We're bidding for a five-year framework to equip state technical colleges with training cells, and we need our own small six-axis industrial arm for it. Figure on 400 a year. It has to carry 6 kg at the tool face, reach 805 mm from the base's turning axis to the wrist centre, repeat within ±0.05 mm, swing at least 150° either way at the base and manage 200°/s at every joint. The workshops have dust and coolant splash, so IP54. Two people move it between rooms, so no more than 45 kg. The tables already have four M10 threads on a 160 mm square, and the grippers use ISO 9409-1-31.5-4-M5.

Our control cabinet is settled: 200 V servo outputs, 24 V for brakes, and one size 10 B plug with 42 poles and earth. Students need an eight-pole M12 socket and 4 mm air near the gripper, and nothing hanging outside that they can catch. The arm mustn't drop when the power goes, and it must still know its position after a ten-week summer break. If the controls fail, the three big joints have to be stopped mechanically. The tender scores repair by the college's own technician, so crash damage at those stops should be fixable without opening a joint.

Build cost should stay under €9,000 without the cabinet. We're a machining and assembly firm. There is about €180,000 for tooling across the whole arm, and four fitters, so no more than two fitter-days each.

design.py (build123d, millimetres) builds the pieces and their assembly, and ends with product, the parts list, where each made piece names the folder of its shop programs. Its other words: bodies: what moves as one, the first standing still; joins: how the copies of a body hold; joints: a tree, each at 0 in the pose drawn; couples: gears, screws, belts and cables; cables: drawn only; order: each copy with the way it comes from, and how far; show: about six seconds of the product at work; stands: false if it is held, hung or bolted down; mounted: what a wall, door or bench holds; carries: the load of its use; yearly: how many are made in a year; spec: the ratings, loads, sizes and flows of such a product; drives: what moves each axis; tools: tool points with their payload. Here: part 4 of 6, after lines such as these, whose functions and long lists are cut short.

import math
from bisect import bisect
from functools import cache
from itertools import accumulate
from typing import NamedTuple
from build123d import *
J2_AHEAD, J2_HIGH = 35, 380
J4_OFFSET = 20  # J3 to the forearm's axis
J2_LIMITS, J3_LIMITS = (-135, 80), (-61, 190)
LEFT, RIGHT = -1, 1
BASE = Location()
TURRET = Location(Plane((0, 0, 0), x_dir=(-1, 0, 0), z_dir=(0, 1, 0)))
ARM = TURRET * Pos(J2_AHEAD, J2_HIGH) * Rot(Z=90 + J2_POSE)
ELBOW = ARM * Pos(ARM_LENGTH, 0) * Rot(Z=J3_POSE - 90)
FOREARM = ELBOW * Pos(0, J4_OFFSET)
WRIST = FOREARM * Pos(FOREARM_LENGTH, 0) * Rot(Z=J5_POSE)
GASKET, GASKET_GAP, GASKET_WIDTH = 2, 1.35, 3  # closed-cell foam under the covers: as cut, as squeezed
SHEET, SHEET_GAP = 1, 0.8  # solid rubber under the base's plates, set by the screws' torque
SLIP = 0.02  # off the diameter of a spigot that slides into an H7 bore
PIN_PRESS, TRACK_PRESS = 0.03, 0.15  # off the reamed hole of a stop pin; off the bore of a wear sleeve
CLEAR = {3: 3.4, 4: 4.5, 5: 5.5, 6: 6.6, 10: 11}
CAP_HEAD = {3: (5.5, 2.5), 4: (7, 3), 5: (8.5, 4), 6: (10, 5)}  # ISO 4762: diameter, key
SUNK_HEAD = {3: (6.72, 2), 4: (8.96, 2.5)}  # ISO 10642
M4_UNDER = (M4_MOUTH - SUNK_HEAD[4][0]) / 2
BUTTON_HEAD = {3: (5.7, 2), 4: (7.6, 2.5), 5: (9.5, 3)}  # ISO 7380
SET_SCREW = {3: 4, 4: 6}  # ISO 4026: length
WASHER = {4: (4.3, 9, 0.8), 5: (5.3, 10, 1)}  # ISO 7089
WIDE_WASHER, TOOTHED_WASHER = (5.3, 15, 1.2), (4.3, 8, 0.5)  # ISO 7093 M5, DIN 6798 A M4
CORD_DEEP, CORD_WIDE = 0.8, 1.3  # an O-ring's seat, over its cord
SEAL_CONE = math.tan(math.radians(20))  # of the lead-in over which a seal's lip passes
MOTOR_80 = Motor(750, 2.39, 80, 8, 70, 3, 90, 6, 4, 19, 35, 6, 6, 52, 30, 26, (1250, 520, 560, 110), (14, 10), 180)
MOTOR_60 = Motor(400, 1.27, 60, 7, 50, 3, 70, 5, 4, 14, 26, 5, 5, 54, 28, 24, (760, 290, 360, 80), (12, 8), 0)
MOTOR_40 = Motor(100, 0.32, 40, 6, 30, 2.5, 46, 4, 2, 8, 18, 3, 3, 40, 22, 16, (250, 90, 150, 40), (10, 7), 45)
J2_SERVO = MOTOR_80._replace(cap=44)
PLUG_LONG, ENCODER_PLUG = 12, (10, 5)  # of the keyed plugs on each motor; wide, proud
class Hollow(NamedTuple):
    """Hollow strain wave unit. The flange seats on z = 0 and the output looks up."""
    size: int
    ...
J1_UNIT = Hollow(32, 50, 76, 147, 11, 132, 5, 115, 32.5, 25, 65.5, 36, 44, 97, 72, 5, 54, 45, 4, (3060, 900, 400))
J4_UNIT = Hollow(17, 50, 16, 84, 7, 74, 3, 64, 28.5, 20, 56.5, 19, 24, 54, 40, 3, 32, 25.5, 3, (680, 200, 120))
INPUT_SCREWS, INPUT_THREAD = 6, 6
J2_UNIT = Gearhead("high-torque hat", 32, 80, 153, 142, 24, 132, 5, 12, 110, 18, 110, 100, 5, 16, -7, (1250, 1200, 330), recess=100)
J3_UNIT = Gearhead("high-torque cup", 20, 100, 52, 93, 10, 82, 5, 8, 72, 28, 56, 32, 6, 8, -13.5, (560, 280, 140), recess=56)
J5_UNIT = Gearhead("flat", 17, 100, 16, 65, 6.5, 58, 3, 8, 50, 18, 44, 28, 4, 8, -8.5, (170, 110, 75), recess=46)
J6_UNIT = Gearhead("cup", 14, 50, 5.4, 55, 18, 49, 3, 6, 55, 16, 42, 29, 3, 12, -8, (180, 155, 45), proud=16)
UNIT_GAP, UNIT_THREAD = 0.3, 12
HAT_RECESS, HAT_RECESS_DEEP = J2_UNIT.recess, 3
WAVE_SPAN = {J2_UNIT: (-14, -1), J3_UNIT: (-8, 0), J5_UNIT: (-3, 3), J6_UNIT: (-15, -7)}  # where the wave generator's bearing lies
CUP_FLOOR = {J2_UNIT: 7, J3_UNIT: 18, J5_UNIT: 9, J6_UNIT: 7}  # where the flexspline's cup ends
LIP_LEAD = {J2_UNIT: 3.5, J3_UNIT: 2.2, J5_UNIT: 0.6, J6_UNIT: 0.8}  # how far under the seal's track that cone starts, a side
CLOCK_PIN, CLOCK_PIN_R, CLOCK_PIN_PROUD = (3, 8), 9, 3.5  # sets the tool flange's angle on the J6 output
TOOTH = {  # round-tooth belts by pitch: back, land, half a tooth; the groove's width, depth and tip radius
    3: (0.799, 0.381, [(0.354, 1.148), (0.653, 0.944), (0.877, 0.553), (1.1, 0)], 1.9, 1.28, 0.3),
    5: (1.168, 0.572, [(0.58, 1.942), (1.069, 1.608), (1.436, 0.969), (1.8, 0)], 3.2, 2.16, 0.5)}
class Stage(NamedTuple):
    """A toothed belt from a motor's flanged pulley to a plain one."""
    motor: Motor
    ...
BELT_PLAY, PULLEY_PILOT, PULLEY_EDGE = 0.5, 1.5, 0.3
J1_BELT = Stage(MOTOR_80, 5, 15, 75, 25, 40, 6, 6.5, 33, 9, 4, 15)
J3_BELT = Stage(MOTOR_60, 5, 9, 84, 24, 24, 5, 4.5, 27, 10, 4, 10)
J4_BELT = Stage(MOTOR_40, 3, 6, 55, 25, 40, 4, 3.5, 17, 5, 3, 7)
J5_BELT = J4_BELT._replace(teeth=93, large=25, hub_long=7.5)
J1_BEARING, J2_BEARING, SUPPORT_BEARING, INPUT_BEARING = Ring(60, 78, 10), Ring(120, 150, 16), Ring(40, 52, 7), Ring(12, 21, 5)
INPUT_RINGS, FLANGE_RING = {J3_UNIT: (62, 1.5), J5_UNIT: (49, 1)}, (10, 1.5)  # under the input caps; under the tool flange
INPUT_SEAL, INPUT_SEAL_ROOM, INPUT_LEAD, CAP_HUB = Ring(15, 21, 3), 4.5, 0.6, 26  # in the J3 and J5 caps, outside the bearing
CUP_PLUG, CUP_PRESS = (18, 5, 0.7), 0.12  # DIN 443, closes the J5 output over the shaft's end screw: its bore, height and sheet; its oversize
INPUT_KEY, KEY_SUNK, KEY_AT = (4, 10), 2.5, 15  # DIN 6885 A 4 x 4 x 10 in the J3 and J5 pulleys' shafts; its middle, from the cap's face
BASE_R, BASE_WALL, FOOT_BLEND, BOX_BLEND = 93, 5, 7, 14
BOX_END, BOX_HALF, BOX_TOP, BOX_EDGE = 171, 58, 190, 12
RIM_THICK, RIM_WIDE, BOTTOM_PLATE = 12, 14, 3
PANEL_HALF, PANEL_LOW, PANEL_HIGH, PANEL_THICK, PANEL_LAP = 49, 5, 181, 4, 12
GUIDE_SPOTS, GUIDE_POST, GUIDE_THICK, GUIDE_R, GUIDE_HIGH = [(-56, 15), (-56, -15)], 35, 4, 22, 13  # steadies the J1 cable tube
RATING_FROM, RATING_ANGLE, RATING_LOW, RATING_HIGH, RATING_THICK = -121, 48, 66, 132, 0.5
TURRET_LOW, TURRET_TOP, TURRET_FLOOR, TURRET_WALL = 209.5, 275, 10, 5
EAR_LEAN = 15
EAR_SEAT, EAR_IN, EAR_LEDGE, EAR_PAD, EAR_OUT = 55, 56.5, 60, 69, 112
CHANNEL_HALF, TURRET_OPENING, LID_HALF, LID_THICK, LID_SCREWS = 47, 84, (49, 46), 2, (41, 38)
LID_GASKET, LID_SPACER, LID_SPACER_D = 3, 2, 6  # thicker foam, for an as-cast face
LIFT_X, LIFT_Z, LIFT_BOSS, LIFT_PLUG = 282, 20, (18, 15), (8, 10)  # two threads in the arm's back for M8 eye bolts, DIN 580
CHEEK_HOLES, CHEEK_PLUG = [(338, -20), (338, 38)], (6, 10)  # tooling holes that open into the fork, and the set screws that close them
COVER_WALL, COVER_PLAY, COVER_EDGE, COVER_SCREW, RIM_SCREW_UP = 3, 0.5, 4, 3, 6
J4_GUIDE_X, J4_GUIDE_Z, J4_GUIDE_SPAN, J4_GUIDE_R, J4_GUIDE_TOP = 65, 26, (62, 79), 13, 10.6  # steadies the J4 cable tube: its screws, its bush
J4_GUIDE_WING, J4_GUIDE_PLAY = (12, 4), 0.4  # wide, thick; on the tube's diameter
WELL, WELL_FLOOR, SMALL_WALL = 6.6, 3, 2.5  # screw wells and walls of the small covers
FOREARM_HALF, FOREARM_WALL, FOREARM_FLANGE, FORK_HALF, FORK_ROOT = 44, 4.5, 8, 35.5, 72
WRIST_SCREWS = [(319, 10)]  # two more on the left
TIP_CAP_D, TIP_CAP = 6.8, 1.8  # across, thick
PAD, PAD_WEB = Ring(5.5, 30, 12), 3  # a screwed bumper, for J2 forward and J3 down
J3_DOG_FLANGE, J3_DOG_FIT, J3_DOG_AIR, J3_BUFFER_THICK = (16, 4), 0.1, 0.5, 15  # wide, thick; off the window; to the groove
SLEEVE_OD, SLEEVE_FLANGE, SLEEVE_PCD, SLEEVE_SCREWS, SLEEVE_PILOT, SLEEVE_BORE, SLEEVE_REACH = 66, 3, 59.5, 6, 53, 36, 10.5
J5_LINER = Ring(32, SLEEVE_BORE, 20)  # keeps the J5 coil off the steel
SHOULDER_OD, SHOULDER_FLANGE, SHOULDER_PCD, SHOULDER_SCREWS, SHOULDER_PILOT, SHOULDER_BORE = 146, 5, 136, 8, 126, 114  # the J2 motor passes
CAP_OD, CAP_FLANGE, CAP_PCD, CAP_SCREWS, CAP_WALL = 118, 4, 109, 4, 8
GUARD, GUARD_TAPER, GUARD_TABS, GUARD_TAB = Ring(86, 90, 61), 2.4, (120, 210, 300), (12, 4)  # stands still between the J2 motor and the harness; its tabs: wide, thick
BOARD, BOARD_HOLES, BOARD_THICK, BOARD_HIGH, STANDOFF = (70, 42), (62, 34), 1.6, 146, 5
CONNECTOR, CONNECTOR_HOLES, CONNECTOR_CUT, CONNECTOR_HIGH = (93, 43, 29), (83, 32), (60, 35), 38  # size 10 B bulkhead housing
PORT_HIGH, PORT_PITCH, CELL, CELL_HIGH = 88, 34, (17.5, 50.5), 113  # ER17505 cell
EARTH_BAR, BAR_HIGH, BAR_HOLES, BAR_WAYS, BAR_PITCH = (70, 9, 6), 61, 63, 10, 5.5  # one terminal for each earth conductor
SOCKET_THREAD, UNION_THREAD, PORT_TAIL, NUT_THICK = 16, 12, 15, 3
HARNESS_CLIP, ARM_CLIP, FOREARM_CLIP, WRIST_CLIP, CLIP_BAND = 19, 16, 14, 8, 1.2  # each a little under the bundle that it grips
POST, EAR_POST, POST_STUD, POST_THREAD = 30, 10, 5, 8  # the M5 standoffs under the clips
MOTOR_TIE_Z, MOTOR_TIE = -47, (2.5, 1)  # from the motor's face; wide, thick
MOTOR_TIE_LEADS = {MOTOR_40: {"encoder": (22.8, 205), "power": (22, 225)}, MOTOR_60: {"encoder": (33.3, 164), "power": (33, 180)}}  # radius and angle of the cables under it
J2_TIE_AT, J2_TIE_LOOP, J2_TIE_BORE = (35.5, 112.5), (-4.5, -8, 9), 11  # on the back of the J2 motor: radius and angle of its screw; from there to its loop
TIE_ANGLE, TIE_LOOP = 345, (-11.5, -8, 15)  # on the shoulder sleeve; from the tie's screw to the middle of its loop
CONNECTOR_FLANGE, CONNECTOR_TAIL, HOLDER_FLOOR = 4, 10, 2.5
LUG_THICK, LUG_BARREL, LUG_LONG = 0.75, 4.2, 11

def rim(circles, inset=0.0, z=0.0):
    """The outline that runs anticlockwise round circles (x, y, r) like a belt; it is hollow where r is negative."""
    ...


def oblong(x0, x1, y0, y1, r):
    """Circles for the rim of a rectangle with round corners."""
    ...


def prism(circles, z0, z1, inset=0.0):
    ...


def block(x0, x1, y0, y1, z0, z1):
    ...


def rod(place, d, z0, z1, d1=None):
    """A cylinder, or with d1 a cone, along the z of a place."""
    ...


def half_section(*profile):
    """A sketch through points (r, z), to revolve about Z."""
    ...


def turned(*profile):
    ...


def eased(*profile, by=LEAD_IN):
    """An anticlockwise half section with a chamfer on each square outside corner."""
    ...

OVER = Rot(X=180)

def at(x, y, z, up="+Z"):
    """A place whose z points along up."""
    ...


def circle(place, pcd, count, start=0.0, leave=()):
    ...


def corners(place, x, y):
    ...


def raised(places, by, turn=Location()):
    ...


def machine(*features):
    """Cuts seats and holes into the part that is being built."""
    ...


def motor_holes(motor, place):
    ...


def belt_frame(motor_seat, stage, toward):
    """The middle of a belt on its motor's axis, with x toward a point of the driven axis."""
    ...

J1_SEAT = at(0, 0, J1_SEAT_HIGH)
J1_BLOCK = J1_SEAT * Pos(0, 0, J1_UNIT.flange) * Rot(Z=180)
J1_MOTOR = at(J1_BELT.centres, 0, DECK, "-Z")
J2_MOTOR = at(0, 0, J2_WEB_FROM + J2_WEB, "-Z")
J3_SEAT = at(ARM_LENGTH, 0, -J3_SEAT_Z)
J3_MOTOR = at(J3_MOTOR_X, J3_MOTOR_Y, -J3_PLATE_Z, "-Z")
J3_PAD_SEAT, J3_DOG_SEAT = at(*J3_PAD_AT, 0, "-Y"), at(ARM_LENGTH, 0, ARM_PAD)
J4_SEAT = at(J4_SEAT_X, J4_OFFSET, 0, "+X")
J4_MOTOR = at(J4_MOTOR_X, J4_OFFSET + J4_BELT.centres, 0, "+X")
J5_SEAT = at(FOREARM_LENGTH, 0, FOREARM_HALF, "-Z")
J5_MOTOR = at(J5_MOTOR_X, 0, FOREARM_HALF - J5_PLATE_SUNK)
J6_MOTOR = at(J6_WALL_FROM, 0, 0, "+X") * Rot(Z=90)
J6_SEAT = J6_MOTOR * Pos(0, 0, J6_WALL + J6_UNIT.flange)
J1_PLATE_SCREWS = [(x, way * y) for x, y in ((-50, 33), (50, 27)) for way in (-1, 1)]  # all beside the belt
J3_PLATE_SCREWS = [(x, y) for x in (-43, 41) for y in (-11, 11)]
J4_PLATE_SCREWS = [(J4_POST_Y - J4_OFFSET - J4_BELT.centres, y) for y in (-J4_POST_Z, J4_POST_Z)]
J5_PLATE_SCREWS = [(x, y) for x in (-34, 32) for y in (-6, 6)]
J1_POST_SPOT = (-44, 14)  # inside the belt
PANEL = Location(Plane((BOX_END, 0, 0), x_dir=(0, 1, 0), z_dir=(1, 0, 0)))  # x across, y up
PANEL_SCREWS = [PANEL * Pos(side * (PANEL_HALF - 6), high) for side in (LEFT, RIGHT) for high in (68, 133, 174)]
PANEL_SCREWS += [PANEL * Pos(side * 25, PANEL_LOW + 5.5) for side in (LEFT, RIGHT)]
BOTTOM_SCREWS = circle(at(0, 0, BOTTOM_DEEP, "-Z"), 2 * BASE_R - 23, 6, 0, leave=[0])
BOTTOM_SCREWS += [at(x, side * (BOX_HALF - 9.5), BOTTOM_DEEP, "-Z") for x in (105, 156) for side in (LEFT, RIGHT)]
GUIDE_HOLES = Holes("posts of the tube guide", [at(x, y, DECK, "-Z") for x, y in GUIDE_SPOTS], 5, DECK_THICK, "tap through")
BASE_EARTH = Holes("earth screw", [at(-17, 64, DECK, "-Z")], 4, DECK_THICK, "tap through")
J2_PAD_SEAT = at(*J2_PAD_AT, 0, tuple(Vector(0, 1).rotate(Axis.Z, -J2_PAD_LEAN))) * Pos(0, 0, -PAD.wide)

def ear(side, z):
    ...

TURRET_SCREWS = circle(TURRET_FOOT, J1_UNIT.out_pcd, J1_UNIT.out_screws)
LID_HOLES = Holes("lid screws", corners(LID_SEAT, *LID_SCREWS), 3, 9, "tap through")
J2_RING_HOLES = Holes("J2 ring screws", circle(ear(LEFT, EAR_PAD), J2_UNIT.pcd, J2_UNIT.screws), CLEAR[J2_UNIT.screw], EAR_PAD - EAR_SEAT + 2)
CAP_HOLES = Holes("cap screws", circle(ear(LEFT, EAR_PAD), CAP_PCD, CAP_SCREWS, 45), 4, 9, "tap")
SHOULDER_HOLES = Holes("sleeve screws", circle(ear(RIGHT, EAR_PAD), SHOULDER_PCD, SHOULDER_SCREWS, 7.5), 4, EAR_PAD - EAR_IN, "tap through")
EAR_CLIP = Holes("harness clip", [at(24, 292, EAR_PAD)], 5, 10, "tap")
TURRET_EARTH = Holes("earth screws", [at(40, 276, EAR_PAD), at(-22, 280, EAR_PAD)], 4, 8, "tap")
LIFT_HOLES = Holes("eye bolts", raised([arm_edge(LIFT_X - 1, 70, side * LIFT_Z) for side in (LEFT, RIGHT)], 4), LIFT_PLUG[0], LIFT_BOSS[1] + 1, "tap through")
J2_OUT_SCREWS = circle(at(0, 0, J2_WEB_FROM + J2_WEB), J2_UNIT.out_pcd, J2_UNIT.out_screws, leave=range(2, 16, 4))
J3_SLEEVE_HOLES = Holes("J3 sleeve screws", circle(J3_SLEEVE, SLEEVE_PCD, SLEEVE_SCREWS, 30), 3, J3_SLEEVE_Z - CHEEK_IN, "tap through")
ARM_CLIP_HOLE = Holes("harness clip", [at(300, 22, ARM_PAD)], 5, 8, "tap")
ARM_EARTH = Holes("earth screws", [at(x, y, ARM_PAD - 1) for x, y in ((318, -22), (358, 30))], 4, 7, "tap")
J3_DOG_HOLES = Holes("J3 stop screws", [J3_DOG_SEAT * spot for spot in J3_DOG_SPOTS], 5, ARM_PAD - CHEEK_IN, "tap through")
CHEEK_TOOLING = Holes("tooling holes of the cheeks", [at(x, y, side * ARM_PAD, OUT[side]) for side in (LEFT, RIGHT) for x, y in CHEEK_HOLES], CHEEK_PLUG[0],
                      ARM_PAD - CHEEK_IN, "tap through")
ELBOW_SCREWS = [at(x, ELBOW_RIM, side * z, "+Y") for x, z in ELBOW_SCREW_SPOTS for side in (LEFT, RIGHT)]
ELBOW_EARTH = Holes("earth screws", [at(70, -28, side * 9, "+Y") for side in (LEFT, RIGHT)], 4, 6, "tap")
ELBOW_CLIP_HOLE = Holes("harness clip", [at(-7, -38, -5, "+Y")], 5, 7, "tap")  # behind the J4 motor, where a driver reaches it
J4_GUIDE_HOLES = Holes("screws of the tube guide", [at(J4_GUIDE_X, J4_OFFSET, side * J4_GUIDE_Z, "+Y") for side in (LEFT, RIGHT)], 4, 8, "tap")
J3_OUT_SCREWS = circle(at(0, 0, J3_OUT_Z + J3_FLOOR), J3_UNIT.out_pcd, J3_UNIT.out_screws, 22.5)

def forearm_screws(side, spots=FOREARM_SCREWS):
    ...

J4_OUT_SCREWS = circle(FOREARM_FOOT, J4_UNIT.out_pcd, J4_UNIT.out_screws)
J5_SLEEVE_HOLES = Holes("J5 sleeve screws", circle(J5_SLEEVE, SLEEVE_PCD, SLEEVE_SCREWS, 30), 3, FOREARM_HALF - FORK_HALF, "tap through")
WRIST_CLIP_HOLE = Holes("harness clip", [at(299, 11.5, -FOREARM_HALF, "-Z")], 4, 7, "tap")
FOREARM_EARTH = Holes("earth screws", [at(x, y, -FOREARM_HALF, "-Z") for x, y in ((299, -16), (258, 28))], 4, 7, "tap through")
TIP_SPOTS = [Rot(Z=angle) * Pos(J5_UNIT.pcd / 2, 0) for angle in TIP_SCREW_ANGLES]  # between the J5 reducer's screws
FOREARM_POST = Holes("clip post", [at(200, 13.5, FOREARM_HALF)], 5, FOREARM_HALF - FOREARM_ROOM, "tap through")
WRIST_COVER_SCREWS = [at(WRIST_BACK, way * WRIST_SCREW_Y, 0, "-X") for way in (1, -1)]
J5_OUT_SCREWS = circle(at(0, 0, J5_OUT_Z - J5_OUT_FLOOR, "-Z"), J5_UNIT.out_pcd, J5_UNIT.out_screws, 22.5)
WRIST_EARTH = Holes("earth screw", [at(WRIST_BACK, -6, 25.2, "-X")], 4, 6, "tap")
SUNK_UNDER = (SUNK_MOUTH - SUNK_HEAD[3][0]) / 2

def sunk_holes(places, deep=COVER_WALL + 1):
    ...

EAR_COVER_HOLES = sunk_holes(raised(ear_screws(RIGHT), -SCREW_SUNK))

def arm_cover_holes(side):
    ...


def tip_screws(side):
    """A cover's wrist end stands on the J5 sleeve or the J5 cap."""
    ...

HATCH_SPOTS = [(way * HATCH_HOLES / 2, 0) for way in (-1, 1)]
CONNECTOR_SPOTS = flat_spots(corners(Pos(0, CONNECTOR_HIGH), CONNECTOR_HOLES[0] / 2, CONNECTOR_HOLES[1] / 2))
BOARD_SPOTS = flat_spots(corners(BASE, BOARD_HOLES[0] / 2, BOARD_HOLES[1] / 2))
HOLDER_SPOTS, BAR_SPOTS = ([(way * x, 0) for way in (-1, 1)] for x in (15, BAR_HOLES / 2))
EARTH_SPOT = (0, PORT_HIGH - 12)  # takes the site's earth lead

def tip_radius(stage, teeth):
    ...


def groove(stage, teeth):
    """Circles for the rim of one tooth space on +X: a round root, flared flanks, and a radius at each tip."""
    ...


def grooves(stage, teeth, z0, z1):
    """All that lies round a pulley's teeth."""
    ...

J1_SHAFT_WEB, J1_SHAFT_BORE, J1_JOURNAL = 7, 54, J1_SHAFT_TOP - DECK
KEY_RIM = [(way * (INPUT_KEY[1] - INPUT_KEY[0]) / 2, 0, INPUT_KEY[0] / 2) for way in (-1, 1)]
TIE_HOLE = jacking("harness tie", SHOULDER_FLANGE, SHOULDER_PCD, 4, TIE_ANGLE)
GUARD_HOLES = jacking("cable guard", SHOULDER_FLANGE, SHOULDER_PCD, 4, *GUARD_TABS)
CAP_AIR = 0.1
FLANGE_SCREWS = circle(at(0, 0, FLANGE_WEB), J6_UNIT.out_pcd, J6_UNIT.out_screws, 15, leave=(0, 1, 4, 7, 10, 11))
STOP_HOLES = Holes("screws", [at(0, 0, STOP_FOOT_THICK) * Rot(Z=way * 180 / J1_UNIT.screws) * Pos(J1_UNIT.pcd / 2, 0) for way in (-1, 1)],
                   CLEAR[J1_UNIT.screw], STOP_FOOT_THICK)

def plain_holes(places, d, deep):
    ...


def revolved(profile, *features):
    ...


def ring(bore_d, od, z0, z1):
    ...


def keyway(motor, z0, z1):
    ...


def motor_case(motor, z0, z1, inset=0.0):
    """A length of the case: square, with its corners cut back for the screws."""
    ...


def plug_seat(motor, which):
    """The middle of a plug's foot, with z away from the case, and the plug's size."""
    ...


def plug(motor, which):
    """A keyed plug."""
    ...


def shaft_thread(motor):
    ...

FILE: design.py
def make_rotor(motor):
    m, r, tail = motor, motor.shaft / 2, -motor.stator - motor.brake
    with BuildPart() as rotor:
        revolve(half_section(*eased((0, tail + UNIT_GAP), (r, tail + UNIT_GAP), (r, UNIT_GAP - m.stator), (m.frame / 4, UNIT_GAP - m.stator),
                                    (m.frame / 4, -m.flange - UNIT_GAP), (r, -m.flange - UNIT_GAP), (r, m.shaft_long), (0, m.shaft_long))), Axis.Z)
        add(block(r - 1.5, r + 0.4 * m.key, -m.key / 2, m.key / 2, m.pilot_high + 4, m.shaft_long - 1))
        machine(shaft_thread(m))
    return rotor.part


J2_TIE_THREAD = plain_holes([OVER * Rot(Z=J2_TIE_AT[1]) * Pos(J2_TIE_AT[0], 0, J2_SERVO.stator + J2_SERVO.brake)], 4, 7)


def make_brake(motor):
    with BuildPart() as brake:
        add(motor_case(motor, -motor.stator - motor.brake, -motor.stator))
        add(plug(motor, "power"))
        add(rod(BASE, motor.shaft + 2 * UNIT_GAP, 0, -motor.long), mode=Mode.SUBTRACT)
        if motor.cap:
            machine(J2_TIE_THREAD)
    return brake.part


def make_encoder(motor):
    with BuildPart() as encoder:
        span = -motor.long, -motor.stator - motor.brake
        add(rod(BASE, motor.cap, *span) if motor.cap else motor_case(motor, *span, 0.5))
        add(plug(motor, "encoder"))
    return encoder.part


def output_threads(unit):
    start, deep = {J2_UNIT: (0, UNIT_THREAD), J3_UNIT: (22.5, 9.5), J5_UNIT: (22.5, 8), J6_UNIT: (15, 7)}.get(unit, (0, 1.5 * unit.out_screw))
    return plain_holes(circle(at(0, 0, unit.out_z), unit.out_pcd, unit.out_screws, start), unit.out_screw, deep)


def input_threads(unit):
    return plain_holes(circle(at(0, 0, unit.in_z, "-Z"), unit.in_pcd, INPUT_SCREWS), unit.in_screw, INPUT_THREAD)


def flange_holes(unit):
    """Seen from the side of the screws' heads."""
    if isinstance(unit, Hollow):
        return circle(at(0, 0, unit.flange), unit.pcd, unit.screws, 15 * (unit == J1_UNIT))
    if unit == J6_UNIT:
        return circle(BASE, unit.pcd, unit.screws, 45)
    return circle(at(0, 0, -unit.flange, "-Z"), unit.pcd, unit.screws)


def make_hollow_housing(unit):
    u, shaft, room, spigot = unit, unit.shaft / 2 + 0.45, unit.out_d / 2 + 0.45, (unit.body - SLIP) / 2
    return revolved(eased((shaft, -u.depth), (spigot, -u.depth), (spigot, 0), (u.od / 2, 0), (u.od / 2, u.flange), (u.body / 2, u.flange),
                          (u.body / 2, u.out_z - 1), (room, u.out_z - 1), (room, 2), (shaft, 2)), plain_holes(flange_holes(u), u.screw + 0.5, u.flange))


def make_hollow_output(unit):
    u, shaft, recess = unit, unit.shaft / 2 + 0.45, unit.shaft / 2 + 2.5
    return revolved(eased((shaft, 2.3), (u.out_d / 2, 2.3), (u.out_d / 2, u.out_z), (recess, u.out_z), (recess, u.out_z - 2), (shaft, u.out_z - 2)), output_threads(u))


def make_hollow_input(unit):
    u, top = unit, -unit.depth - 0.4
    return revolved(eased((u.bore / 2, u.in_z), (u.in_d / 2, u.in_z), (u.in_d / 2, top), (u.shaft / 2, top), (u.shaft / 2, u.out_z + 1),
                          (u.bore / 2, u.out_z + 1), by=0.3), input_threads(u))


def spline_radius(unit):
    """Of the wave generator inside its flexspline, whose pitch circle is the unit's size in tenths of an inch."""
    return round(unit.size * 1.27 - 1.8, 1)


J2_RING_THREADS = plain_holes(flange_holes(J2_UNIT), J2_UNIT.screw, UNIT_THREAD + 1)


def lip_cone(unit, r, end):
    """The end of a seal's track of radius r, with its lead-in."""
    return (r, end - LIP_LEAD[unit] / SEAL_CONE), (r - LIP_LEAD[unit], end)


def make_gear_housing(unit):
    u, room, floor = unit, spline_radius(unit) + 1 + 2 * UNIT_GAP, -unit.flange
    sunk = floor + HAT_RECESS_DEEP if unit == J2_UNIT else u.in_z + INPUT_BEARING.wide + CAP_AIR
    mouth = [(room, sunk), (u.recess / 2, sunk), (u.recess / 2, floor)] if u.recess else [(room, floor)]
    if unit == J2_UNIT:
        return revolved(eased(*mouth, (u.od / 2, floor), *lip_cone(u, u.od / 2, 0), (room, 0)), J2_RING_THREADS)
    race, seat, top = u.out_d / 2 + UNIT_GAP, WAVE_SPAN[u][1] + 1 - UNIT_GAP, u.out_z - u.proud
    nose = [(u.body / 2, 0), *lip_cone(u, u.body / 2, top)] * (top > 0)
    holes = flange_holes(u) + [at(0, 0, floor, "-Z") * spot for spot in TIP_SPOTS * (u == J5_UNIT)]
    with BuildPart() as housing:
        revolve(half_section(*eased(*mouth, (u.od / 2, floor), (u.od / 2, 0), *nose, (race, top), (race, seat), (room, seat), by=0.3)), Axis.Z)
        machine(plain_holes(holes, CLEAR[u.screw], u.flange))
        if u in INPUT_RINGS:
            bore_d, cord = INPUT_RINGS[u]
            add(turned(*ring(bore_d + (1 - CORD_WIDE) * cord, bore_d + (1 + CORD_WIDE) * cord, floor, floor + CORD_DEEP * cord)), mode=Mode.SUBTRACT)
    return housing.part


def make_gear_output(unit):
    """The output flange with the flexspline's cup, which hangs from it. Where a belt drives the unit, the flange's bore seats the shaft's second bearing."""
    u, inner, (low, high), seat = unit, spline_radius(unit) + UNIT_GAP, WAVE_SPAN[unit], INPUT_BEARING.od / 2
    shoulder, hub = u.out_z - INPUT_BEARING.wide, {J2_UNIT: MOTOR_80.shaft + 15, J6_UNIT: 9}.get(unit, INPUT_BEARING.od) / 2
    lip = [(seat, shoulder), (seat - 1.5, shoulder), (seat - 1.5, shoulder - 1.5), (seat, shoulder - 1.5)] * (u not in WAVE_FLOOR)
    pin = [plain_holes([at(CLOCK_PIN_R, 0, u.out_z)], CLOCK_PIN[0], CLOCK_PIN[1] - CLOCK_PIN_PROUD)] * (u == J6_UNIT)
    edge = lip_cone(u, u.out_d / 2, u.out_z) if u == J6_UNIT else [(u.out_d / 2, u.out_z)]
    return revolved(eased((hub, CUP_FLOOR[u]), (inner, CUP_FLOOR[u]), (inner, low), (inner + 1, low), (inner + 1, high + 1.3), (u.out_d / 2, high + 1.3),
                          *edge, (hub, u.out_z), *lip, by=0.3), output_threads(u), *pin)


WAVE_FLOOR = {J2_UNIT: 5, J6_UNIT: 3}  # under the end screw that holds it on the motor's shaft


def make_wave_generator(unit, motor=None):
    """It is bored and keyed for a motor's shaft; without a motor for a pulley's, and it is then dished round the cap's hub, and spaces that shaft's bearings."""
    u, r, (low, high) = unit, spline_radius(unit), WAVE_SPAN[unit]
    if not motor:
        z0, z1, shaft, key = u.in_z + INPUT_SEAL_ROOM + INPUT_BEARING.wide, u.out_z - INPUT_BEARING.wide, INPUT_BEARING.bore, INPUT_KEY[0]
        with BuildPart() as wave:
            add([rod(BASE, 2 * r, low, high), rod(BASE, CAP_HUB + 7, low, z0 + 4), rod(BASE, shaft + 8, low, z1 - 2)])
            add(rod(BASE, CAP_HUB + 1.6, low, z0 + 0.6), mode=Mode.SUBTRACT)
            add(rod(BASE, shaft + 5, z0, z1))
            add([rod(BASE, shaft, z0, z1), block(0, shaft / 2 - KEY_SUNK + key + 0.2, -key / 2 - 0.01, key / 2 + 0.01, z0, z1)], mode=Mode.SUBTRACT)
        return wave.part
    way, hub = (1, motor.shaft / 2 + 6) if unit == J2_UNIT else (-1, motor.shaft / 2 + 3.5)
    mouth, back = u.in_z + way * 0.45 * motor.shaft_long, u.in_z - way * WAVE_FLOOR[u]
    with BuildPart() as wave:
        add([rod(BASE, 2 * r, low, high), rod(BASE, 2 * hub, back, mouth)])
        add([rod(BASE, motor.shaft, u.in_z, u.in_z + way * 30), keyway(motor, u.in_z, u.in_z + way * 30)], mode=Mode.SUBTRACT)
        add([rod(BASE, CLEAR[motor.end_screw], -30, 30), rod(BASE, 2 * hub - 4, back, back - way * 20)], mode=Mode.SUBTRACT)
    return wave.part


def belt_path(stage):
    """Pitch radii, the slant of the runs and their length."""
    r1, r2 = stage.radius(stage.small), stage.radius(stage.large)
    slant = math.asin((r1 - r2) / stage.centres)
    return r1, r2, slant, stage.centres * math.cos(slant)


def make_belt(stage):
    """The small pulley turns about the origin, and the large one lies along +X."""
    (r1, r2, a, run), (back, land, tooth, *_), c = belt_path(stage), TOOTH[stage.pitch], stage.centres
    wrap = r2 * (math.pi - 2 * a)

    def point(s, h):
        if s < run:
            return (r1 + h) * math.sin(a) + s * math.cos(a), (r1 + h) * math.cos(a) - s * math.sin(a)
        if s < run + wrap:
            return c + (r2 + h) * math.sin(a + (s - run) / r2), (r2 + h) * math.cos(a + (s - run) / r2)
        if s < 2 * run + wrap:
            return c + (r2 + h) * math.sin(a) - (s - run - wrap) * math.cos(a), -(r2 + h) * math.cos(a) - (s - run - wrap) * math.sin(a)
        turn = a - math.pi / 2 - (s - 2 * run - wrap) / r1
        return (r1 + h) * math.cos(turn), (r1 + h) * math.sin(turn)

    flank = [(u, -land - deep) for u, deep in (tooth[0], tooth[2], tooth[3])]
    inside = [(*point((k + 0.5) * stage.pitch + u, h), -stage.wide / 2) for k in range(stage.teeth) for u, h in [(-u, h) for u, h in flank[::-1]] + flank]
    with BuildPart() as belt:
        extrude(Face(rim([(0, 0, r1 + back), (c, 0, r2 + back)], 0, -stage.wide / 2), [Wire.make_polygon(inside)]), amount=stage.wide, dir=(0, 0, 1))
    return belt.part


def set_screw_place(stage):
    return at(0, stage.motor.shaft / 2 + SET_SCREW[stage.set_screw], stage.air + stage.hub_long / 2, "+Y")


def set_screw_thread(stage):
    wall = (stage.hub - stage.motor.shaft) / 2
    return plain_holes([set_screw_place(stage) * Pos(0, 0, wall - SET_SCREW[stage.set_screw])], stage.set_screw, wall + 0.5)


def make_motor_pulley(stage):
    """In the frame of its motor."""
    s, tip, z0 = stage, tip_radius(stage, stage.small), stage.air
    z1, z2 = s.middle - s.wide / 2 - BELT_PLAY, s.middle + s.wide / 2 + BELT_PLAY
    lip, bore_r = tip + 0.5 * s.pitch, s.motor.shaft / 2
    with BuildPart() as piece:
        revolve(half_section((bore_r, z0), (s.hub / 2, z0), (s.hub / 2, z1 - s.lip), (lip, z1 - s.lip), (lip, z1), (tip, z1), (tip, z2), (lip, z2),
                             (lip, z2 + s.lip), (bore_r, z2 + s.lip)), Axis.Z)
        add([grooves(s, s.small, z1, z2), keyway(s.motor, 0, 50)], mode=Mode.SUBTRACT)
        machine(set_screw_thread(s))
    return piece.part


def raceway(size, r):
    return [(r, 0.3 * size.wide), (r - 0.12 * size.wide, 0.5 * size.wide), (r, 0.7 * size.wide)]


def make_outer_ring(size):
    """With the balls and their seals."""
    r, step, w = size.od / 2, (size.od - size.bore) / 6, size.wide
    lip = r - 2 * step + 0.2
    return revolved(eased((lip, 0.4), (r - step, 0.4), (r - step, 0), (r, 0), (r, w), (r - step, w), (r - step, w - 0.4), (lip, w - 0.4), *raceway(size, lip)[::-1], by=0.3))


def make_inner_ring(size):
    a, b, c, d = ring(size.bore, size.bore + (size.od - size.bore) / 3, 0, size.wide)
    return revolved(eased(a, b, *raceway(size, b[0]), c, d, by=0.4))


def make_shaft_seal(size):
    """Its closed side lies on z = 0. It is drawn as fitted; as sold its case is 0.3 larger and its lip 1 smaller."""
    r, high, w = size.bore / 2, (size.od - size.bore) / 2, size.wide
    case = [(0.93, 0), (1, 0.1), (1, 0.9), (0.93, 1), (0.76, 1), (0.72, 0.28)]
    lip = [(0.27, 0.28), (0.3, 0.56), (0.4, 0.62), (0.38, 0.9), (0.23, 0.95), (0, 0.72), (0.2, 0.22), (0, 0.1), (0, 0.04), (0.22, 0)]
    return revolved([(r + a * high, b * w) for a, b in case] + [(r + a * w, b * w) for a, b in lip])


def make_wear_sleeve(size):
    """It stands on z = 0; its upper end leads the seal's lip on."""
    r, outside = (size.bore - TRACK_PRESS) / 2, size.od / 2
    return revolved([(r, 0), (outside, 0), (outside, size.wide - 1.2), (r + 0.2, size.wide), (r, size.wide)])


def make_buffer(size):
    return revolved(ring(size.bore, size.od, 0, size.wide))


def make_stop_pad():
    return revolved(eased(*ring(PAD.bore, PAD.od, 0, PAD.wide)), plain_holes([at(0, 0, PAD.wide)], BUTTON_HEAD[5][0] + 1, PAD.wide - PAD_WEB))


def make_j5_liner():
    return revolved(eased(*ring(J5_LINER.bore, J5_LINER.od, 0, J5_LINER.wide)))


def make_tip_cap():
    """Its face lies on z = 0."""
    return revolved([(0, -TIP_CAP), (TIP_CAP_D / 2, -TIP_CAP), (TIP_CAP_D / 2, 0), (0, 0)])


def make_cup_plug():
    """Its rim lies on z = 0."""
    r, (_, high, sheet) = (CUP_PLUG[0] + CUP_PRESS) / 2, CUP_PLUG
    return revolved([(0, -high), (r - sheet, -high), (r, sheet - high), (r, 0), (r - sheet, 0), (r - sheet, sheet - high), (0, sheet - high)])


def make_pin(d, long):
    """ISO 2338 m6."""
    return revolved(eased(*ring(0, d + 0.01, 0, long), by=0.1 * d))


def make_input_key():
    with BuildPart() as key:
        extrude(Face(rim(KEY_RIM)), amount=INPUT_KEY[0], dir=(0, 0, 1))
    return key.part


def make_o_ring(bore_d, cord):
    with BuildPart() as o_ring:
        Torus((bore_d + cord) / 2, cord / 2)
    return o_ring.part


def make_screw(head, d, length):
    """head: "cap" ISO 4762, "sunk" ISO 10642, "button" ISO 7380 or "set" ISO 4026."""
    r = d / 2
    if head == "cap":
        (across, key), top = CAP_HEAD[d], d
        crown = [(r, 0), (across / 2, 0), (across / 2, top - 0.1 * d), (across / 2 - 0.1 * d, top)]
    elif head == "sunk":
        (across, key), top = SUNK_HEAD[d], 0
        crown = [(r, r - across / 2), (across / 2, 0)]
    elif head == "button":
        (across, key), top = BUTTON_HEAD[d], 0.55 * d
        crown = [(r, 0), (across / 2, 0), (across / 2, 0.1 * d), (0.38 * across, 0.38 * d), (0.22 * across, top)]
    else:
        key, top, crown = r, 0, [(r, 0)]
    with BuildPart() as screw:
        revolve(half_section((0, -length), (r, -length), *crown, (0, top)), Axis.Z)
        with BuildSketch(Plane.XY.offset(top)):
            RegularPolygon(key / 2, 6, major_radius=False)
        extrude(amount=-0.4 * d, mode=Mode.SUBTRACT)
    return screw.part


def make_washer(bore_d, od, thick):
    return revolved(ring(bore_d, od, 0, thick))


def hexagon(across, z0, z1):
    with BuildSketch(Plane.XY.offset(z0)) as outline:
        RegularPolygon(across / 2, 6, major_radius=False)
    return Solid.extrude(outline.sketch.face(), (0, 0, z1 - z0))


def make_lock_nut(d):
    with BuildPart() as nut:
        add(hexagon(d + 3, 0, NUT_THICK))
        add(rod(BASE, d, 0, NUT_THICK), mode=Mode.SUBTRACT)
    return nut.part


def make_standoff(d, across, long, stud_long, thread):
    with BuildPart() as standoff:
        add([hexagon(across, 0, long), rod(BASE, d, 0, -stud_long)])
        add(rod(BASE, d, long, long - thread), mode=Mode.SUBTRACT)
    return standoff.part


def make_lid_spacer():
    return revolved(ring(3.2, LID_SPACER_D, 0, LID_SPACER))


def make_earth_lug():
    """The screw stands on the origin, and the wire leaves along +X."""
    barrel = at(0, 0, LUG_BARREL / 2, "+X")
    with BuildPart() as lug:
        with BuildSketch():
            Circle(4)
            Rectangle(7, 2.8, align=(Align.MIN, Align.CENTER))
            Circle(WASHER[4][0] / 2, mode=Mode.SUBTRACT)
        extrude(amount=LUG_THICK)
        add(rod(barrel, LUG_BARREL - 0.02, 6.2, LUG_LONG))
        add(rod(barrel, 2.6, 6.2, LUG_LONG), mode=Mode.SUBTRACT)
    return lug.part


BAR_TERMINALS = [at(BAR_PITCH * (k - (BAR_WAYS - 1) / 2), -1, EARTH_BAR[2]) for k in range(BAR_WAYS)]


def make_earth_bar():
    """Its back lies on z = 0. The wires enter its face, and each is clamped by a screw from above."""
    long, high, thick = EARTH_BAR
    with BuildPart() as bar:
        Box(long, high, thick, align=(Align.CENTER, Align.CENTER, Align.MIN))
        add([rod(at(way.position.X, high / 2, thick / 2, "+Y"), 4.5, 0, 2) for way in BAR_TERMINALS])
        machine(plain_holes(BAR_TERMINALS, 3.2, thick - 1), plain_holes([at(x, y, thick) for x, y in BAR_SPOTS], CLEAR[3], thick))
    return bar.part


def make_user_socket():
    """M12 A-coded, IEC 61076-2-101, with an M16 x 1.5 tail."""
    with BuildPart() as socket:
        add([hexagon(18, 0, 4), rod(BASE, SOCKET_THREAD, 0, -PORT_TAIL), rod(BASE, 14.5, 4, 13)])
        add(turned(*ring(8.2, 12, 5, 13)), mode=Mode.SUBTRACT)
        machine(plain_holes([*circle(at(0, 0, 13), 5.4, 7), at(0, 0, 13)], 0.9, 5))
    return socket.part


def make_air_union():
    """Push-in for a 4 mm tube at both ends."""
    with BuildPart() as union:
        add([hexagon(14, 0, 4), rod(BASE, UNION_THREAD, 0, -PORT_TAIL), rod(BASE, 10, 4, 9), rod(BASE, 7, 9, 10), rod(BASE, 9.5, 10, 11)])
        add([rod(BASE, 4, 11, 1), rod(BASE, 3, 1, -4), rod(BASE, 4, -4, -PORT_TAIL)], mode=Mode.SUBTRACT)
    return union.part


def make_connector():
    """A heavy-duty bulkhead housing with its insert and locking lever."""
    (long, wide, high), (x, y), side = CONNECTOR, (CONNECTOR_CUT[0] / 2, CONNECTOR_CUT[1] / 2), CONNECTOR[0] / 2 - 10
    with BuildPart() as connector:
        with BuildSketch():
            RectangleRounded(long, wide, 4)
        extrude(amount=CONNECTOR_FLANGE)
        add([prism(oblong(-side, side, -wide / 2, wide / 2, 4), CONNECTOR_FLANGE, high - 6), prism(oblong(-x - 1, x + 1, -y - 0.5, y + 0.5, 3), high - 6, high),
             prism(oblong(0.5 - x, x - 0.5, 0.5 - y, y - 0.5, 3), 0, -CONNECTOR_TAIL)])
        add(prism(oblong(2 - x, x - 2, 2 - y, y - 2, 2), high - 9, high), mode=Mode.SUBTRACT)
        add([block(way * side, way * (side + 1.2), -6, wide / 2 + 11, 11, 19) for way in (-1, 1)])
        add(rod(at(0, wide / 2 + 8, 15, "+X"), 9, -side - 1.2, side + 1.2))
        machine(plain_holes([at(7 * (i - 3), 4.6 * (j - 2.5), high - 9) for i in range(7) for j in range(6)], 1.8, 4),
                plain_holes(corners(at(0, 0, CONNECTOR_FLANGE), CONNECTOR_HOLES[0] / 2, CONNECTOR_HOLES[1] / 2), CLEAR[4], CONNECTOR_FLANGE))
    return connector.part


CELL_AXIS = at(0, 0, HOLDER_FLOOR + CELL[0] / 2, "+X")


def make_cell_holder():
    half, wide = CELL[1] / 2, CELL[0] / 2 + 1.2
    with BuildPart() as holder:
        add(block(-half - 3, half + 3, -wide, wide, 0, HOLDER_FLOOR + 0.64 * CELL[0]))
        add([rod(CELL_AXIS, CELL[0], -half, half), *(block(way * 6, way * half, -wide, wide, HOLDER_FLOOR, 20) for way in (-1, 1))], mode=Mode.SUBTRACT)
        machine(sunk_holes([at(x, 0, HOLDER_FLOOR) for x, _ in HOLDER_SPOTS], HOLDER_FLOOR))
    return holder.part


def make_cell():
    r, half = CELL[0] / 2, CELL[1] / 2
    return revolved([(0, -half), (r, -half), (r, half - 1), (2.2, half - 1), (2.2, half), (0, half)])


def clip_loop(d):
    """From the clip's screw to the middle of its loop."""
    return Vector(-d / 2 - (9 if d > 12 else 7.5), 0, d / 2 + CLIP_BAND)


def make_p_clip(d, screw):
    """The screw stands on the origin, and the loop lies along Y."""
    loop, wide = clip_loop(d), 2 * screw + 2
    with BuildPart() as clip:
        add([rod(at(*loop, "+Y"), d + 2 * CLIP_BAND, -wide / 2, wide / 2), block(loop.X, wide / 2, -wide / 2, wide / 2, 0, 2 * CLIP_BAND)])
        add(rod(at(*loop, "+Y"), d, -wide, wide), mode=Mode.SUBTRACT)
        machine(plain_holes([at(0, 0, 2 * CLIP_BAND)], CLEAR[screw], 2 * CLIP_BAND))
    return clip.part


def make_saddle_tie(middle, d):
    """A cable tie in its screw-down saddle. The screw stands on the origin, and the loop lies along Y."""
    (x, y, z), loop = middle, at(*middle, "+Y")
    with BuildPart() as tie:
        add([prism(oblong(min(x + 2, -4.5), 4.5, y - 3, 4.5, 2), 0, CLIP_BAND), block(x + 2, x + 7, y - 2, y + 2, 0, z),
             rod(loop, d + 2 * CLIP_BAND, -2.4, 2.4)])
        add(rod(loop, d, -5, 5), mode=Mode.SUBTRACT)
        machine(plain_holes([at(0, 0, CLIP_BAND)], CLEAR[4], CLIP_BAND))
    return tie.part


def tied_lead(motor, which):
    r, angle = MOTOR_TIE_LEADS[motor][which]
    return Vector(r, 0).rotate(Axis.Z, angle)


def make_motor_tie(motor, joint):
    """A cable tie round a motor and its two cables, just before their plugs."""
    wide, thick = MOTOR_TIE
    loop = [(0, 0, 0.52 * motor.frame), *((*tuple(tied_lead(motor, which))[:2], HARNESS[f"{joint} {which}"].d / 2) for which in MOTOR_TIE_LEADS[motor])]
    with BuildPart() as tie:
        extrude(Face(rim(loop, -thick), [rim(loop)]), amount=wide / 2, both=True)
        with Locations(Rot(Z=225 if motor == MOTOR_60 else 135) * Pos(loop[0][2], 0)):
            Box(3.5, 4.5, 4.5, align=(Align.MIN, Align.CENTER, Align.CENTER))
    return tie.part


def make_rating_plate():
    with BuildPart() as label:
        revolve(half_section(*ring(2 * BASE_R, 2 * (BASE_R + RATING_THICK), RATING_LOW, RATING_HIGH)), Axis.Z, RATING_ANGLE)
    return label.part


# ================================================================ where everything sits
def along(frame, way="+Z"):
    """A direction of a link, in the robot's frame."""
    return tuple(round(v, 6) + 0.0 for v in Plane(frame * at(0, 0, 0, way)).z_dir)


def inside(frame, places):
    return [frame * place for place in places]


class Drive(NamedTuple):
    """A motor on its plate, its belt, and the reducer that this turns."""
    stage: Stage
    seat: Location
    unit_seat: Location
    unit: tuple

    @property
    def belt(self):
        return belt_frame(self.seat, self.stage, self.unit_seat.position)

    @property
    def rotor(self):
        """Turned so that the pulley's grooves meet the belt's teeth."""
        slant = math.degrees(belt_path(self.stage)[2])
        return self.belt * Pos(0, 0, -self.stage.middle) * Rot(Z=90 - slant + 180 / self.stage.small)

    @property
    def input(self):
        _, r2, slant, run = belt_path(self.stage)
        groove = self.belt * Rot(Z=90 - math.degrees(slant + (self.stage.pitch / 2 - run) % self.stage.pitch / r2))
        return Location(Plane(self.unit_seat.position, x_dir=Plane(groove).x_dir, z_dir=Plane(self.unit_seat).z_dir))

    @property
    def pulley(self):
        return self.input * Pos(0, 0, self.unit.in_z) * OVER

    def pulley_screws(self, web):
        return circle(self.pulley * Pos(0, 0, web), self.unit.in_pcd, INPUT_SCREWS)

    @property
    def cap(self):
        return self.unit_seat * Pos(0, 0, -self.unit.flange) * OVER

    @property
    def cap_screws(self):
        return circle(self.unit_seat * Pos(0, 0, self.unit.in_z) * OVER, self.unit.pcd, self.unit.screws)

    @property
    def bearings(self):
        """Of the pulley's shaft: one floats in the cap, and one is shut in between the output flange and its link."""
        return [self.unit_seat * Pos(0, 0, z) for z in (self.unit.in_z + INPUT_SEAL_ROOM, self.unit.out_z - INPUT_BEARING.wide)]

    @property
    def seal(self):
        return self.unit_seat * Pos(0, 0, self.unit.in_z)

    @property
    def o_ring(self):
        return self.cap * Pos(0, 0, -CORD_DEEP * INPUT_RINGS[self.unit][1] / 2)

    @property
    def shaft_end(self):
        return self.unit_seat * Pos(0, 0, self.unit.out_z)

    def locks(self, spots):
        return [self.seat * Pos(x, y, self.stage.plate) for x, y in spots]


def motor_screws(motor, seat):
    return raised(motor_holes(motor, seat), -motor.flange, OVER)


J1 = Drive(J1_BELT, J1_MOTOR, J1_SEAT, J1_UNIT)
J3 = Drive(J3_BELT, ARM * J3_MOTOR, ARM * J3_SEAT, J3_UNIT)
J4 = Drive(J4_BELT, ELBOW * J4_MOTOR, ELBOW * J4_SEAT, J4_UNIT)
J5 = Drive(J5_BELT, FOREARM * J5_MOTOR, FOREARM * J5_SEAT, J5_UNIT)
SHOULDER = TURRET * Pos(J2_AHEAD, J2_HIGH)
J1_CASE = J1_MOTOR * Rot(Z=180)  # encoder plug to the rear
TOOL = WRIST * J6_SEAT * Pos(0, 0, J6_UNIT.out_z)
PANEL_IN = PANEL * Pos(0, 0, SHEET_GAP)
PANEL_OUT = PANEL_IN * Pos(0, 0, PANEL_THICK)
BOARD_PLACE = PANEL_IN * Pos(0, BOARD_HIGH, -STANDOFF) * Rot(Y=180)
HATCH_PLACE = PANEL_OUT * Pos(0, CELL_HIGH, SHEET_GAP)
HOLDER_PLACE, BAR_PLACE = HATCH_PLACE * Rot(Y=180), PANEL_IN * Pos(0, BAR_HIGH) * Rot(Y=180)

PORT_PLACES = {name: Pos(way * PORT_PITCH / 2, PORT_HIGH) for name, way in (("socket", 1), ("union", -1))}
POSTS = {"base": J1_MOTOR * Pos(*J1_POST_SPOT, J1_BELT.plate), "forearm": FOREARM * FOREARM_POST.places[0] * Pos(0, 0, -FOREARM_POST.deep) * OVER}
CLIPS = {"base": POSTS["base"] * Pos(0, 0, POST) * Rot(Z=90), "ear": TURRET * EAR_CLIP.places[0] * Pos(0, 0, EAR_POST), "arm": ARM * ARM_CLIP_HOLE.places[0] * Rot(Z=90),
         "elbow": ELBOW * ELBOW_CLIP_HOLE.places[0] * Rot(Z=90), "forearm": POSTS["forearm"] * Pos(0, 0, POST) * Rot(Z=-90),
         "wrist": FOREARM * WRIST_CLIP_HOLE.places[0] * Rot(Z=-90)}
TIE = TURRET * ear(RIGHT, EAR_PAD) * TIE_HOLE.places[0]
J2_TIE = ARM * J2_MOTOR * J2_TIE_THREAD.places[0]
J4_GUIDE = ELBOW * at(J4_GUIDE_X, J4_OFFSET, 0, "+Y")
LUGS = {body: [frame * place * Rot(Z=turn) for place, turn in zip(holes.places, turns)] for body, frame, holes, turns in (  # for the wire that comes, and the one that goes
    ("base", BASE, BASE_EARTH, [0]), ("turret", TURRET, TURRET_EARTH, [180, 0]), ("upper arm", ARM, ARM_EARTH, [90, -90]),
    ("elbow", ELBOW, ELBOW_EARTH, [180, 180]), ("forearm", FOREARM, FOREARM_EARTH, [180, 0]), ("wrist", WRIST, WRIST_EARTH, [0]))}
LUG_PLACES = [(body, place) for body, places in LUGS.items() for place in places]
LEFT_EAR = SHOULDER * Rot(Z=-EAR_LEAN) * Rot(Y=180) * Rot(Z=EAR_LEAN) * Pos(-J2_AHEAD, -J2_HIGH)
WASHERS = {"J1": (5, J1.locks(J1_PLATE_SCREWS)), "J3": (4, J3.locks(J3_PLATE_SCREWS)), "J5": (4, J5.locks(J5_PLATE_SCREWS)),
           "J4": (4, raised(J4.locks(J4_PLATE_SCREWS), -J4_BELT.plate, OVER))}


class Screws(NamedTuple):
    body: str
    head: str
    d: int
    length: int
    places: list
    finish: str = "blackened steel"


def locks(joint, body, length):
    d, places = WASHERS[joint]
    return Screws(body, "cap", d, length, raised(places, WASHER[d][2]))


def in_wells(body, frame, seats, finish="stainless steel"):
    return Screws(body, "cap", COVER_SCREW, 10, inside(frame, raised(seats, GASKET_GAP + WELL_FLOOR)), finish)


def on_clip(body, name):
    return Screws(body, "cap", 5, 8, raised([CLIPS[name]], 2 * CLIP_BAND))


# The blackened cap screws are class 12.9. All screws are set with medium thread locker (at the covers, one that ABS bears),
# which also seals the countersinks, the holes that go through and the J1 stop pin. The outputs of J3 and J5 and the J3 stop dog are bedded in flange sealant.
BRIGHT = "stainless steel"
SCREWS = {
    "J1 flange screw": Screws("base", "cap", 5, 20, inside(J1_SEAT, flange_holes(J1_UNIT)[:5] + flange_holes(J1_UNIT)[7:])),
    "Stop block screw": Screws("base", "cap", 5, 30, inside(J1_BLOCK, STOP_HOLES.places)),
    "J1 shaft screw": Screws("J1 input", "cap", 4, 12, J1.pulley_screws(J1_SHAFT_WEB)),
    "J1 motor screw": Screws("base", "cap", 6, 14, motor_screws(MOTOR_80, J1_MOTOR)),
    "J1 set screw": Screws("J1 rotor", "set", 4, SET_SCREW[4], [J1.rotor * set_screw_place(J1_BELT)]),
    "J1 lock screw": locks("J1", "base", 16),
    "Base clip screw": on_clip("base", "base"),
    "Guide screw": Screws("base", "cap", 5, 10, raised(GUIDE_HOLES.places, GUIDE_POST + GUIDE_THICK)),
    **{f"{body.capitalize()} earth screw": Screws(body, "button", 4, 6, raised(places, LUG_THICK + TOOTHED_WASHER[2]), BRIGHT) for body, places in LUGS.items()},
    "J1 output screw": Screws("turret", "cap", 5, 16, inside(TURRET, raised(TURRET_SCREWS, -TURRET_FLOOR, OVER))),
    "J2 pad screw": Screws("turret", "button", 5, 10, [TURRET * J2_PAD_SEAT * Pos(0, 0, PAD_WEB)], BRIGHT),
    "Lid screw": Screws("turret", "button", 3, 10, inside(TURRET, raised(LID_HOLES.places, LID_SPACER + LID_THICK)), BRIGHT),
    "J2 ring screw": Screws("turret", "cap", 5, 25, inside(TURRET, J2_RING_HOLES.places)),
    "J2 spline screw": Screws("upper arm", "cap", 5, 20, inside(ARM, J2_OUT_SCREWS)),
    "J2 motor screw": Screws("upper arm", "cap", 6, 16, motor_screws(MOTOR_80, ARM * J2_MOTOR)),
    "J2 end screw": Screws("J2 rotor", "cap", 6, 16, [ARM * J2_MOTOR * Pos(0, 0, MOTOR_80.shaft_long + WAVE_FLOOR[J2_UNIT])]),
    "J2 cap screw": Screws("turret", "cap", 4, 10, inside(TURRET, raised(CAP_HOLES.places, CAP_FLANGE))),
    "J2 sleeve screw": Screws("turret", "cap", 4, 16, inside(TURRET, raised(SHOULDER_HOLES.places, SHOULDER_FLANGE))),
    "Ear clip screw": on_clip("turret", "ear"),
    "Tie screw": Screws("turret", "button", 4, 6, raised([TIE], CLIP_BAND)),
    "J2 tie screw": Screws("upper arm", "button", 4, 6, raised([J2_TIE], CLIP_BAND)),
    "Guard screw": Screws("turret", "button", 4, 8, inside(TURRET * ear(RIGHT, EAR_PAD), raised(GUARD_HOLES.places, GUARD_TAB[1]))),
    "J3 flange screw": Screws("upper arm", "cap", 5, 20, J3.cap_screws),
    "J3 output screw": Screws("elbow", "cap", 6, 16, inside(ELBOW, J3_OUT_SCREWS)),
    "J3 pulley screw": Screws("J3 input", "button", 5, 10, raised([J3.shaft_end], WIDE_WASHER[2])),
    "J3 motor screw": Screws("upper arm", "cap", 5, 12, motor_screws(MOTOR_60, J3.seat)),
    "J3 set screw": Screws("J3 rotor", "set", 4, SET_SCREW[4], [J3.rotor * set_screw_place(J3_BELT)]),
    "J3 lock screw": locks("J3", "upper arm", 12),
    "J3 sleeve screw": Screws("upper arm", "cap", 3, 10, inside(ARM, raised(J3_SLEEVE_HOLES.places, SLEEVE_FLANGE))),
    "Arm clip screw": on_clip("upper arm", "arm"),
    "J3 stop screw": Screws("upper arm", "cap", 5, 14, inside(ARM, raised(J3_DOG_HOLES.places, J3_DOG_FLANGE[1]))),
    "J3 pad screw": Screws("elbow", "button", 5, 10, [ELBOW * J3_PAD_SEAT * Pos(0, 0, PAD_WEB)], BRIGHT),
    "Elbow clip screw": on_clip("elbow", "elbow"),
    "J4 guide screw": Screws("elbow", "sunk", 4, 10, inside(ELBOW, raised(J4_GUIDE_HOLES.places, J4_GUIDE_WING[1] - M4_UNDER))),
    "Cheek plug": Screws("upper arm", "set", *CHEEK_PLUG, inside(ARM, CHEEK_TOOLING.places)),
    "Lifting plug": Screws("upper arm", "set", *LIFT_PLUG, inside(ARM, raised(LIFT_HOLES.places, -1.5)), BRIGHT),
    "J4 flange screw": Screws("elbow", "cap", 3, 12, inside(J4.unit_seat, flange_holes(J4_UNIT))),
    "J4 output screw": Screws("forearm", "cap", 3, 12, inside(FOREARM, raised(J4_OUT_SCREWS, -FOREARM_FLANGE, OVER))),
    "J4 pulley screw": Screws("J4 input", "cap", 3, 10, J4.pulley_screws(J4_BELT.face - PULLEY_PILOT)),
    "J4 motor screw": Screws("elbow", "cap", 4, 10, motor_screws(MOTOR_40, J4.seat)),
    "J4 set screw": Screws("J4 rotor", "set", 3, SET_SCREW[3], [J4.rotor * set_screw_place(J4_BELT)]),
    "J4 lock screw": locks("J4", "elbow", 12),
    "J5 flange screw": Screws("forearm", "cap", 3, 16, J5.cap_screws),
    "J5 output screw": Screws("wrist", "sunk", 4, 10, inside(WRIST, raised(J5_OUT_SCREWS, -M4_UNDER))),
    "J5 pulley screw": Screws("J5 input", "button", 5, 10, raised([J5.shaft_end], WIDE_WASHER[2])),
    "J5 motor screw": Screws("forearm", "cap", 4, 10, motor_screws(MOTOR_40, J5.seat)),
    "J5 set screw": Screws("J5 rotor", "set", 3, SET_SCREW[3], [J5.rotor * set_screw_place(J5_BELT)]),
    "J5 lock screw": locks("J5", "forearm", 10),
    "J5 sleeve screw": Screws("forearm", "cap", 3, 10, inside(FOREARM, raised(J5_SLEEVE_HOLES.places, SLEEVE_FLANGE))),
    "Forearm clip screw": on_clip("forearm", "forearm"),
    "Wrist clip screw": Screws("forearm", "button", 4, 8, raised([CLIPS["wrist"]], 2 * CLIP_BAND)),
    "J6 flange screw": Screws("wrist", "cap", 3, 25, inside(WRIST * J6_SEAT, flange_holes(J6_UNIT))),
    "J6 motor screw": Screws("wrist", "cap", 4, 12, motor_screws(MOTOR_40, WRIST * J6_MOTOR)),
    "J6 end screw": Screws("J6 rotor", "cap", 3, 8, [WRIST * J6_MOTOR * Pos(0, 0, MOTOR_40.shaft_long + WAVE_FLOOR[J6_UNIT])]),
    "Tool flange screw": Screws("flange", "cap", 3, 10, inside(TOOL, FLANGE_SCREWS)),
    "Connector screw": Screws("base", "cap", 4, 8, [PANEL_OUT * Pos(x, y, CONNECTOR_FLANGE) for x, y in CONNECTOR_SPOTS], BRIGHT),
    "Earth screw": Screws("base", "button", 4, 6, [PANEL_OUT * Pos(*EARTH_SPOT)], BRIGHT),
    "Earth bar screw": Screws("base", "button", 3, 10, [BAR_PLACE * Pos(x, y, EARTH_BAR[2]) for x, y in BAR_SPOTS], BRIGHT),
    "Hatch screw": Screws("base", "button", 3, 10, [HATCH_PLACE * Pos(x, y, PANEL_THICK) for x, y in HATCH_SPOTS], BRIGHT),
    "Board screw": Screws("base", "button", 3, 5, [BOARD_PLACE * Pos(x, y, BOARD_THICK) for x, y in BOARD_SPOTS], BRIGHT),
    "Holder screw": Screws("base", "sunk", 3, 6, [HOLDER_PLACE * Pos(x, 0, HOLDER_FLOOR - SUNK_UNDER) for x, _ in HOLDER_SPOTS], BRIGHT),
    "Panel screw": Screws("base", "button", 4, 10, raised(PANEL_SCREWS, SHEET_GAP + PANEL_THICK), BRIGHT),
    "Bottom screw": Screws("base", "sunk", 3, 10, raised(BOTTOM_SCREWS, SHEET_GAP + BOTTOM_PLATE - SUNK_UNDER), BRIGHT),
    "Ear cover screw": Screws("turret", "sunk", 3, 8, [frame * place for frame in (TURRET, LEFT_EAR) for place in raised(EAR_COVER_HOLES.places, -SUNK_UNDER)], BRIGHT),
    "Arm cover screw": Screws("upper arm", "sunk", 3, 8, [ARM * place for side in (LEFT, RIGHT) for place in raised(arm_cover_holes(side).places, -SUNK_UNDER)], BRIGHT),
    "Elbow cover screw": in_wells("elbow", ELBOW, ELBOW_SCREWS, "blackened steel"),
    "Forearm cover screw": in_wells("forearm", FOREARM, forearm_screws(LEFT) + forearm_screws(RIGHT)),
    "Fork cover screw": in_wells("forearm", FOREARM, forearm_screws(LEFT, WRIST_SCREWS), "blackened steel"),
    "Left tip screw": in_wells("forearm", FOREARM * OVER, tip_screws(LEFT)),
    "Right tip screw": in_wells("forearm", FOREARM, tip_screws(RIGHT))._replace(length=20),
    "Wrist cover screw": in_wells("wrist", WRIST, WRIST_COVER_SCREWS)}


# ================================================================ harness
class Cable(NamedTuple):
    d: float
    finish: str
    spot: tuple  # its place in the round bundle
    lane: float  # and across the flat band


POWER, SIGNAL, EARTH = "orange rubber", "green rubber", "yellow rubber"
HARNESS = {
    "J6 power": Cable(4.5, POWER, (-5.2, 2.2), -15), "J6 encoder": Cable(4, SIGNAL, (-1.1, 0.9), -0.5), "J5 power": Cable(4.5, POWER, (-6.9, -2), -24.5),
    "J5 encoder": Cable(4, SIGNAL, (-2.7, -2.7), -10), "user": Cable(5.5, "black rubber", (2, -2.6), 4.5), "air": Cable(4, "blue plastic", (-5.2, -5.9), -19.5),
    "J4 power": Cable(4.5, POWER, (-1.3, -7.5), -5.5), "J4 encoder": Cable(4, SIGNAL, (3, -7.2), 13.5), "J3 power": Cable(6, POWER, (6.7, 0.8), 24),
    "J3 encoder": Cable(4, SIGNAL, (6.4, -4.6), 18.5), "J2 power": Cable(7, POWER, (0, 6.3), 0), "J2 encoder": Cable(4, SIGNAL, (5.5, 5.6), 0)}
BOND_WIRE, EARTH_CORE, TRUNK = Cable(3, EARTH, (2.3, 1.7), 9.5), 1.6, 7
ARM_BUNDLE, FOREARM_BUNDLE = (-1.2, -2.4), (-2.2, -1.7)  # the middle of what is left of the bundle there
J2_GAP_R, J2_LOOP_R, J2_LOOP_Z = (GUARD.od + SHOULDER_BORE) / 4, SHOULDER_PCD / 2 + TIE_LOOP[0], EAR_PAD + SHOULDER_FLANGE + TIE_LOOP[2]
J2_BAND = 90 + sum(J2_LIMITS) / 2  # where the band passes the sleeve: toward the arm at the middle of its range
# Across J5 the cores lie side by side as three flat bands, 1.2 thick and 6.9 wide at most, preformed into nested coils of three turns and a half at J5 = 0.
# From end to end of the range the outer coil goes from R14.9, 0.5 off the liner, to R12.3, and the inner from R11.9 to R9.8, which is 8 thicknesses.
J5_BAND, J5_COILS, J5_QUARTERS, J5_COIL_SPAN = 1.2, {"power": 14.5, "encoder": 13.05, "earth": 11.6}, 13, (-50.5, -23.5)
FRAMES = {"base": BASE, "turret": TURRET, "upper arm": ARM, "elbow": ELBOW, "forearm": FOREARM, "wrist": WRIST}


def stop(body, point, way, frame=None):
    """A point of a cable and its direction, given in the frame of its link."""
    plane = Plane(frame or FRAMES[body])
    point, ahead = plane.from_local_coords(Vector(point)), plane.from_local_coords(Vector(point) + Vector(way).normalized())
    return [body, [round(v, 2) for v in point], [round(v, 4) for v in ahead - point]]


def lead(cable, body, point, way, across, middle=(0, 0)):
    """Where one cable lies in the bundle; without a middle the bundle is laid out as a band along across."""
    u = Vector(across).normalized()
    v = Vector(way).normalized().cross(u)
    shift = u * (cable.spot[0] - middle[0]) + v * (cable.spot[1] - middle[1]) if middle else u * cable.lane
    return stop(body, Vector(point) + shift, way)


def round_axis(body, angle, r, z, along_z=0.0, ahead=1.0):
    """A point on the way anticlockwise round J2 or J5; its direction has the shares ahead and along_z."""
    out = Vector(1, 0).rotate(Axis.Z, angle)
    return stop(body, out * r + (0, 0, z), (-out.Y * ahead, out.X * ahead, along_z), SHOULDER if body in ("turret", "upper arm") else WRIST)


def at_plug(body, seat, motor, which, way=(0, 0, -1)):
    """The end of a cable on a motor's plug, which it enters along a direction of that plug."""
    (foot, (wide, proud)), (x, y, z) = plug_seat(motor, which), way
    return stop(body, (-x * wide / 2, -y * PLUG_LONG / 2, (1 - z) * proud / 2), way, seat * foot)


X, Y, Z = Vector(1, 0, 0), Vector(0, 1, 0), Vector(0, 0, 1)
BOARD_PLUGS = {f"J{k + 1} encoder": (17 * (k % 3 - 1), -13 + 10 * (k // 3)) for k in range(6)} | {"trunk": (-6, 12), "cell": (20, 12)}
PLUG_HIGH = 6  # of the board's sockets
INSERT_X = BOX_END + SHEET_GAP + PANEL_THICK - CONNECTOR_TAIL
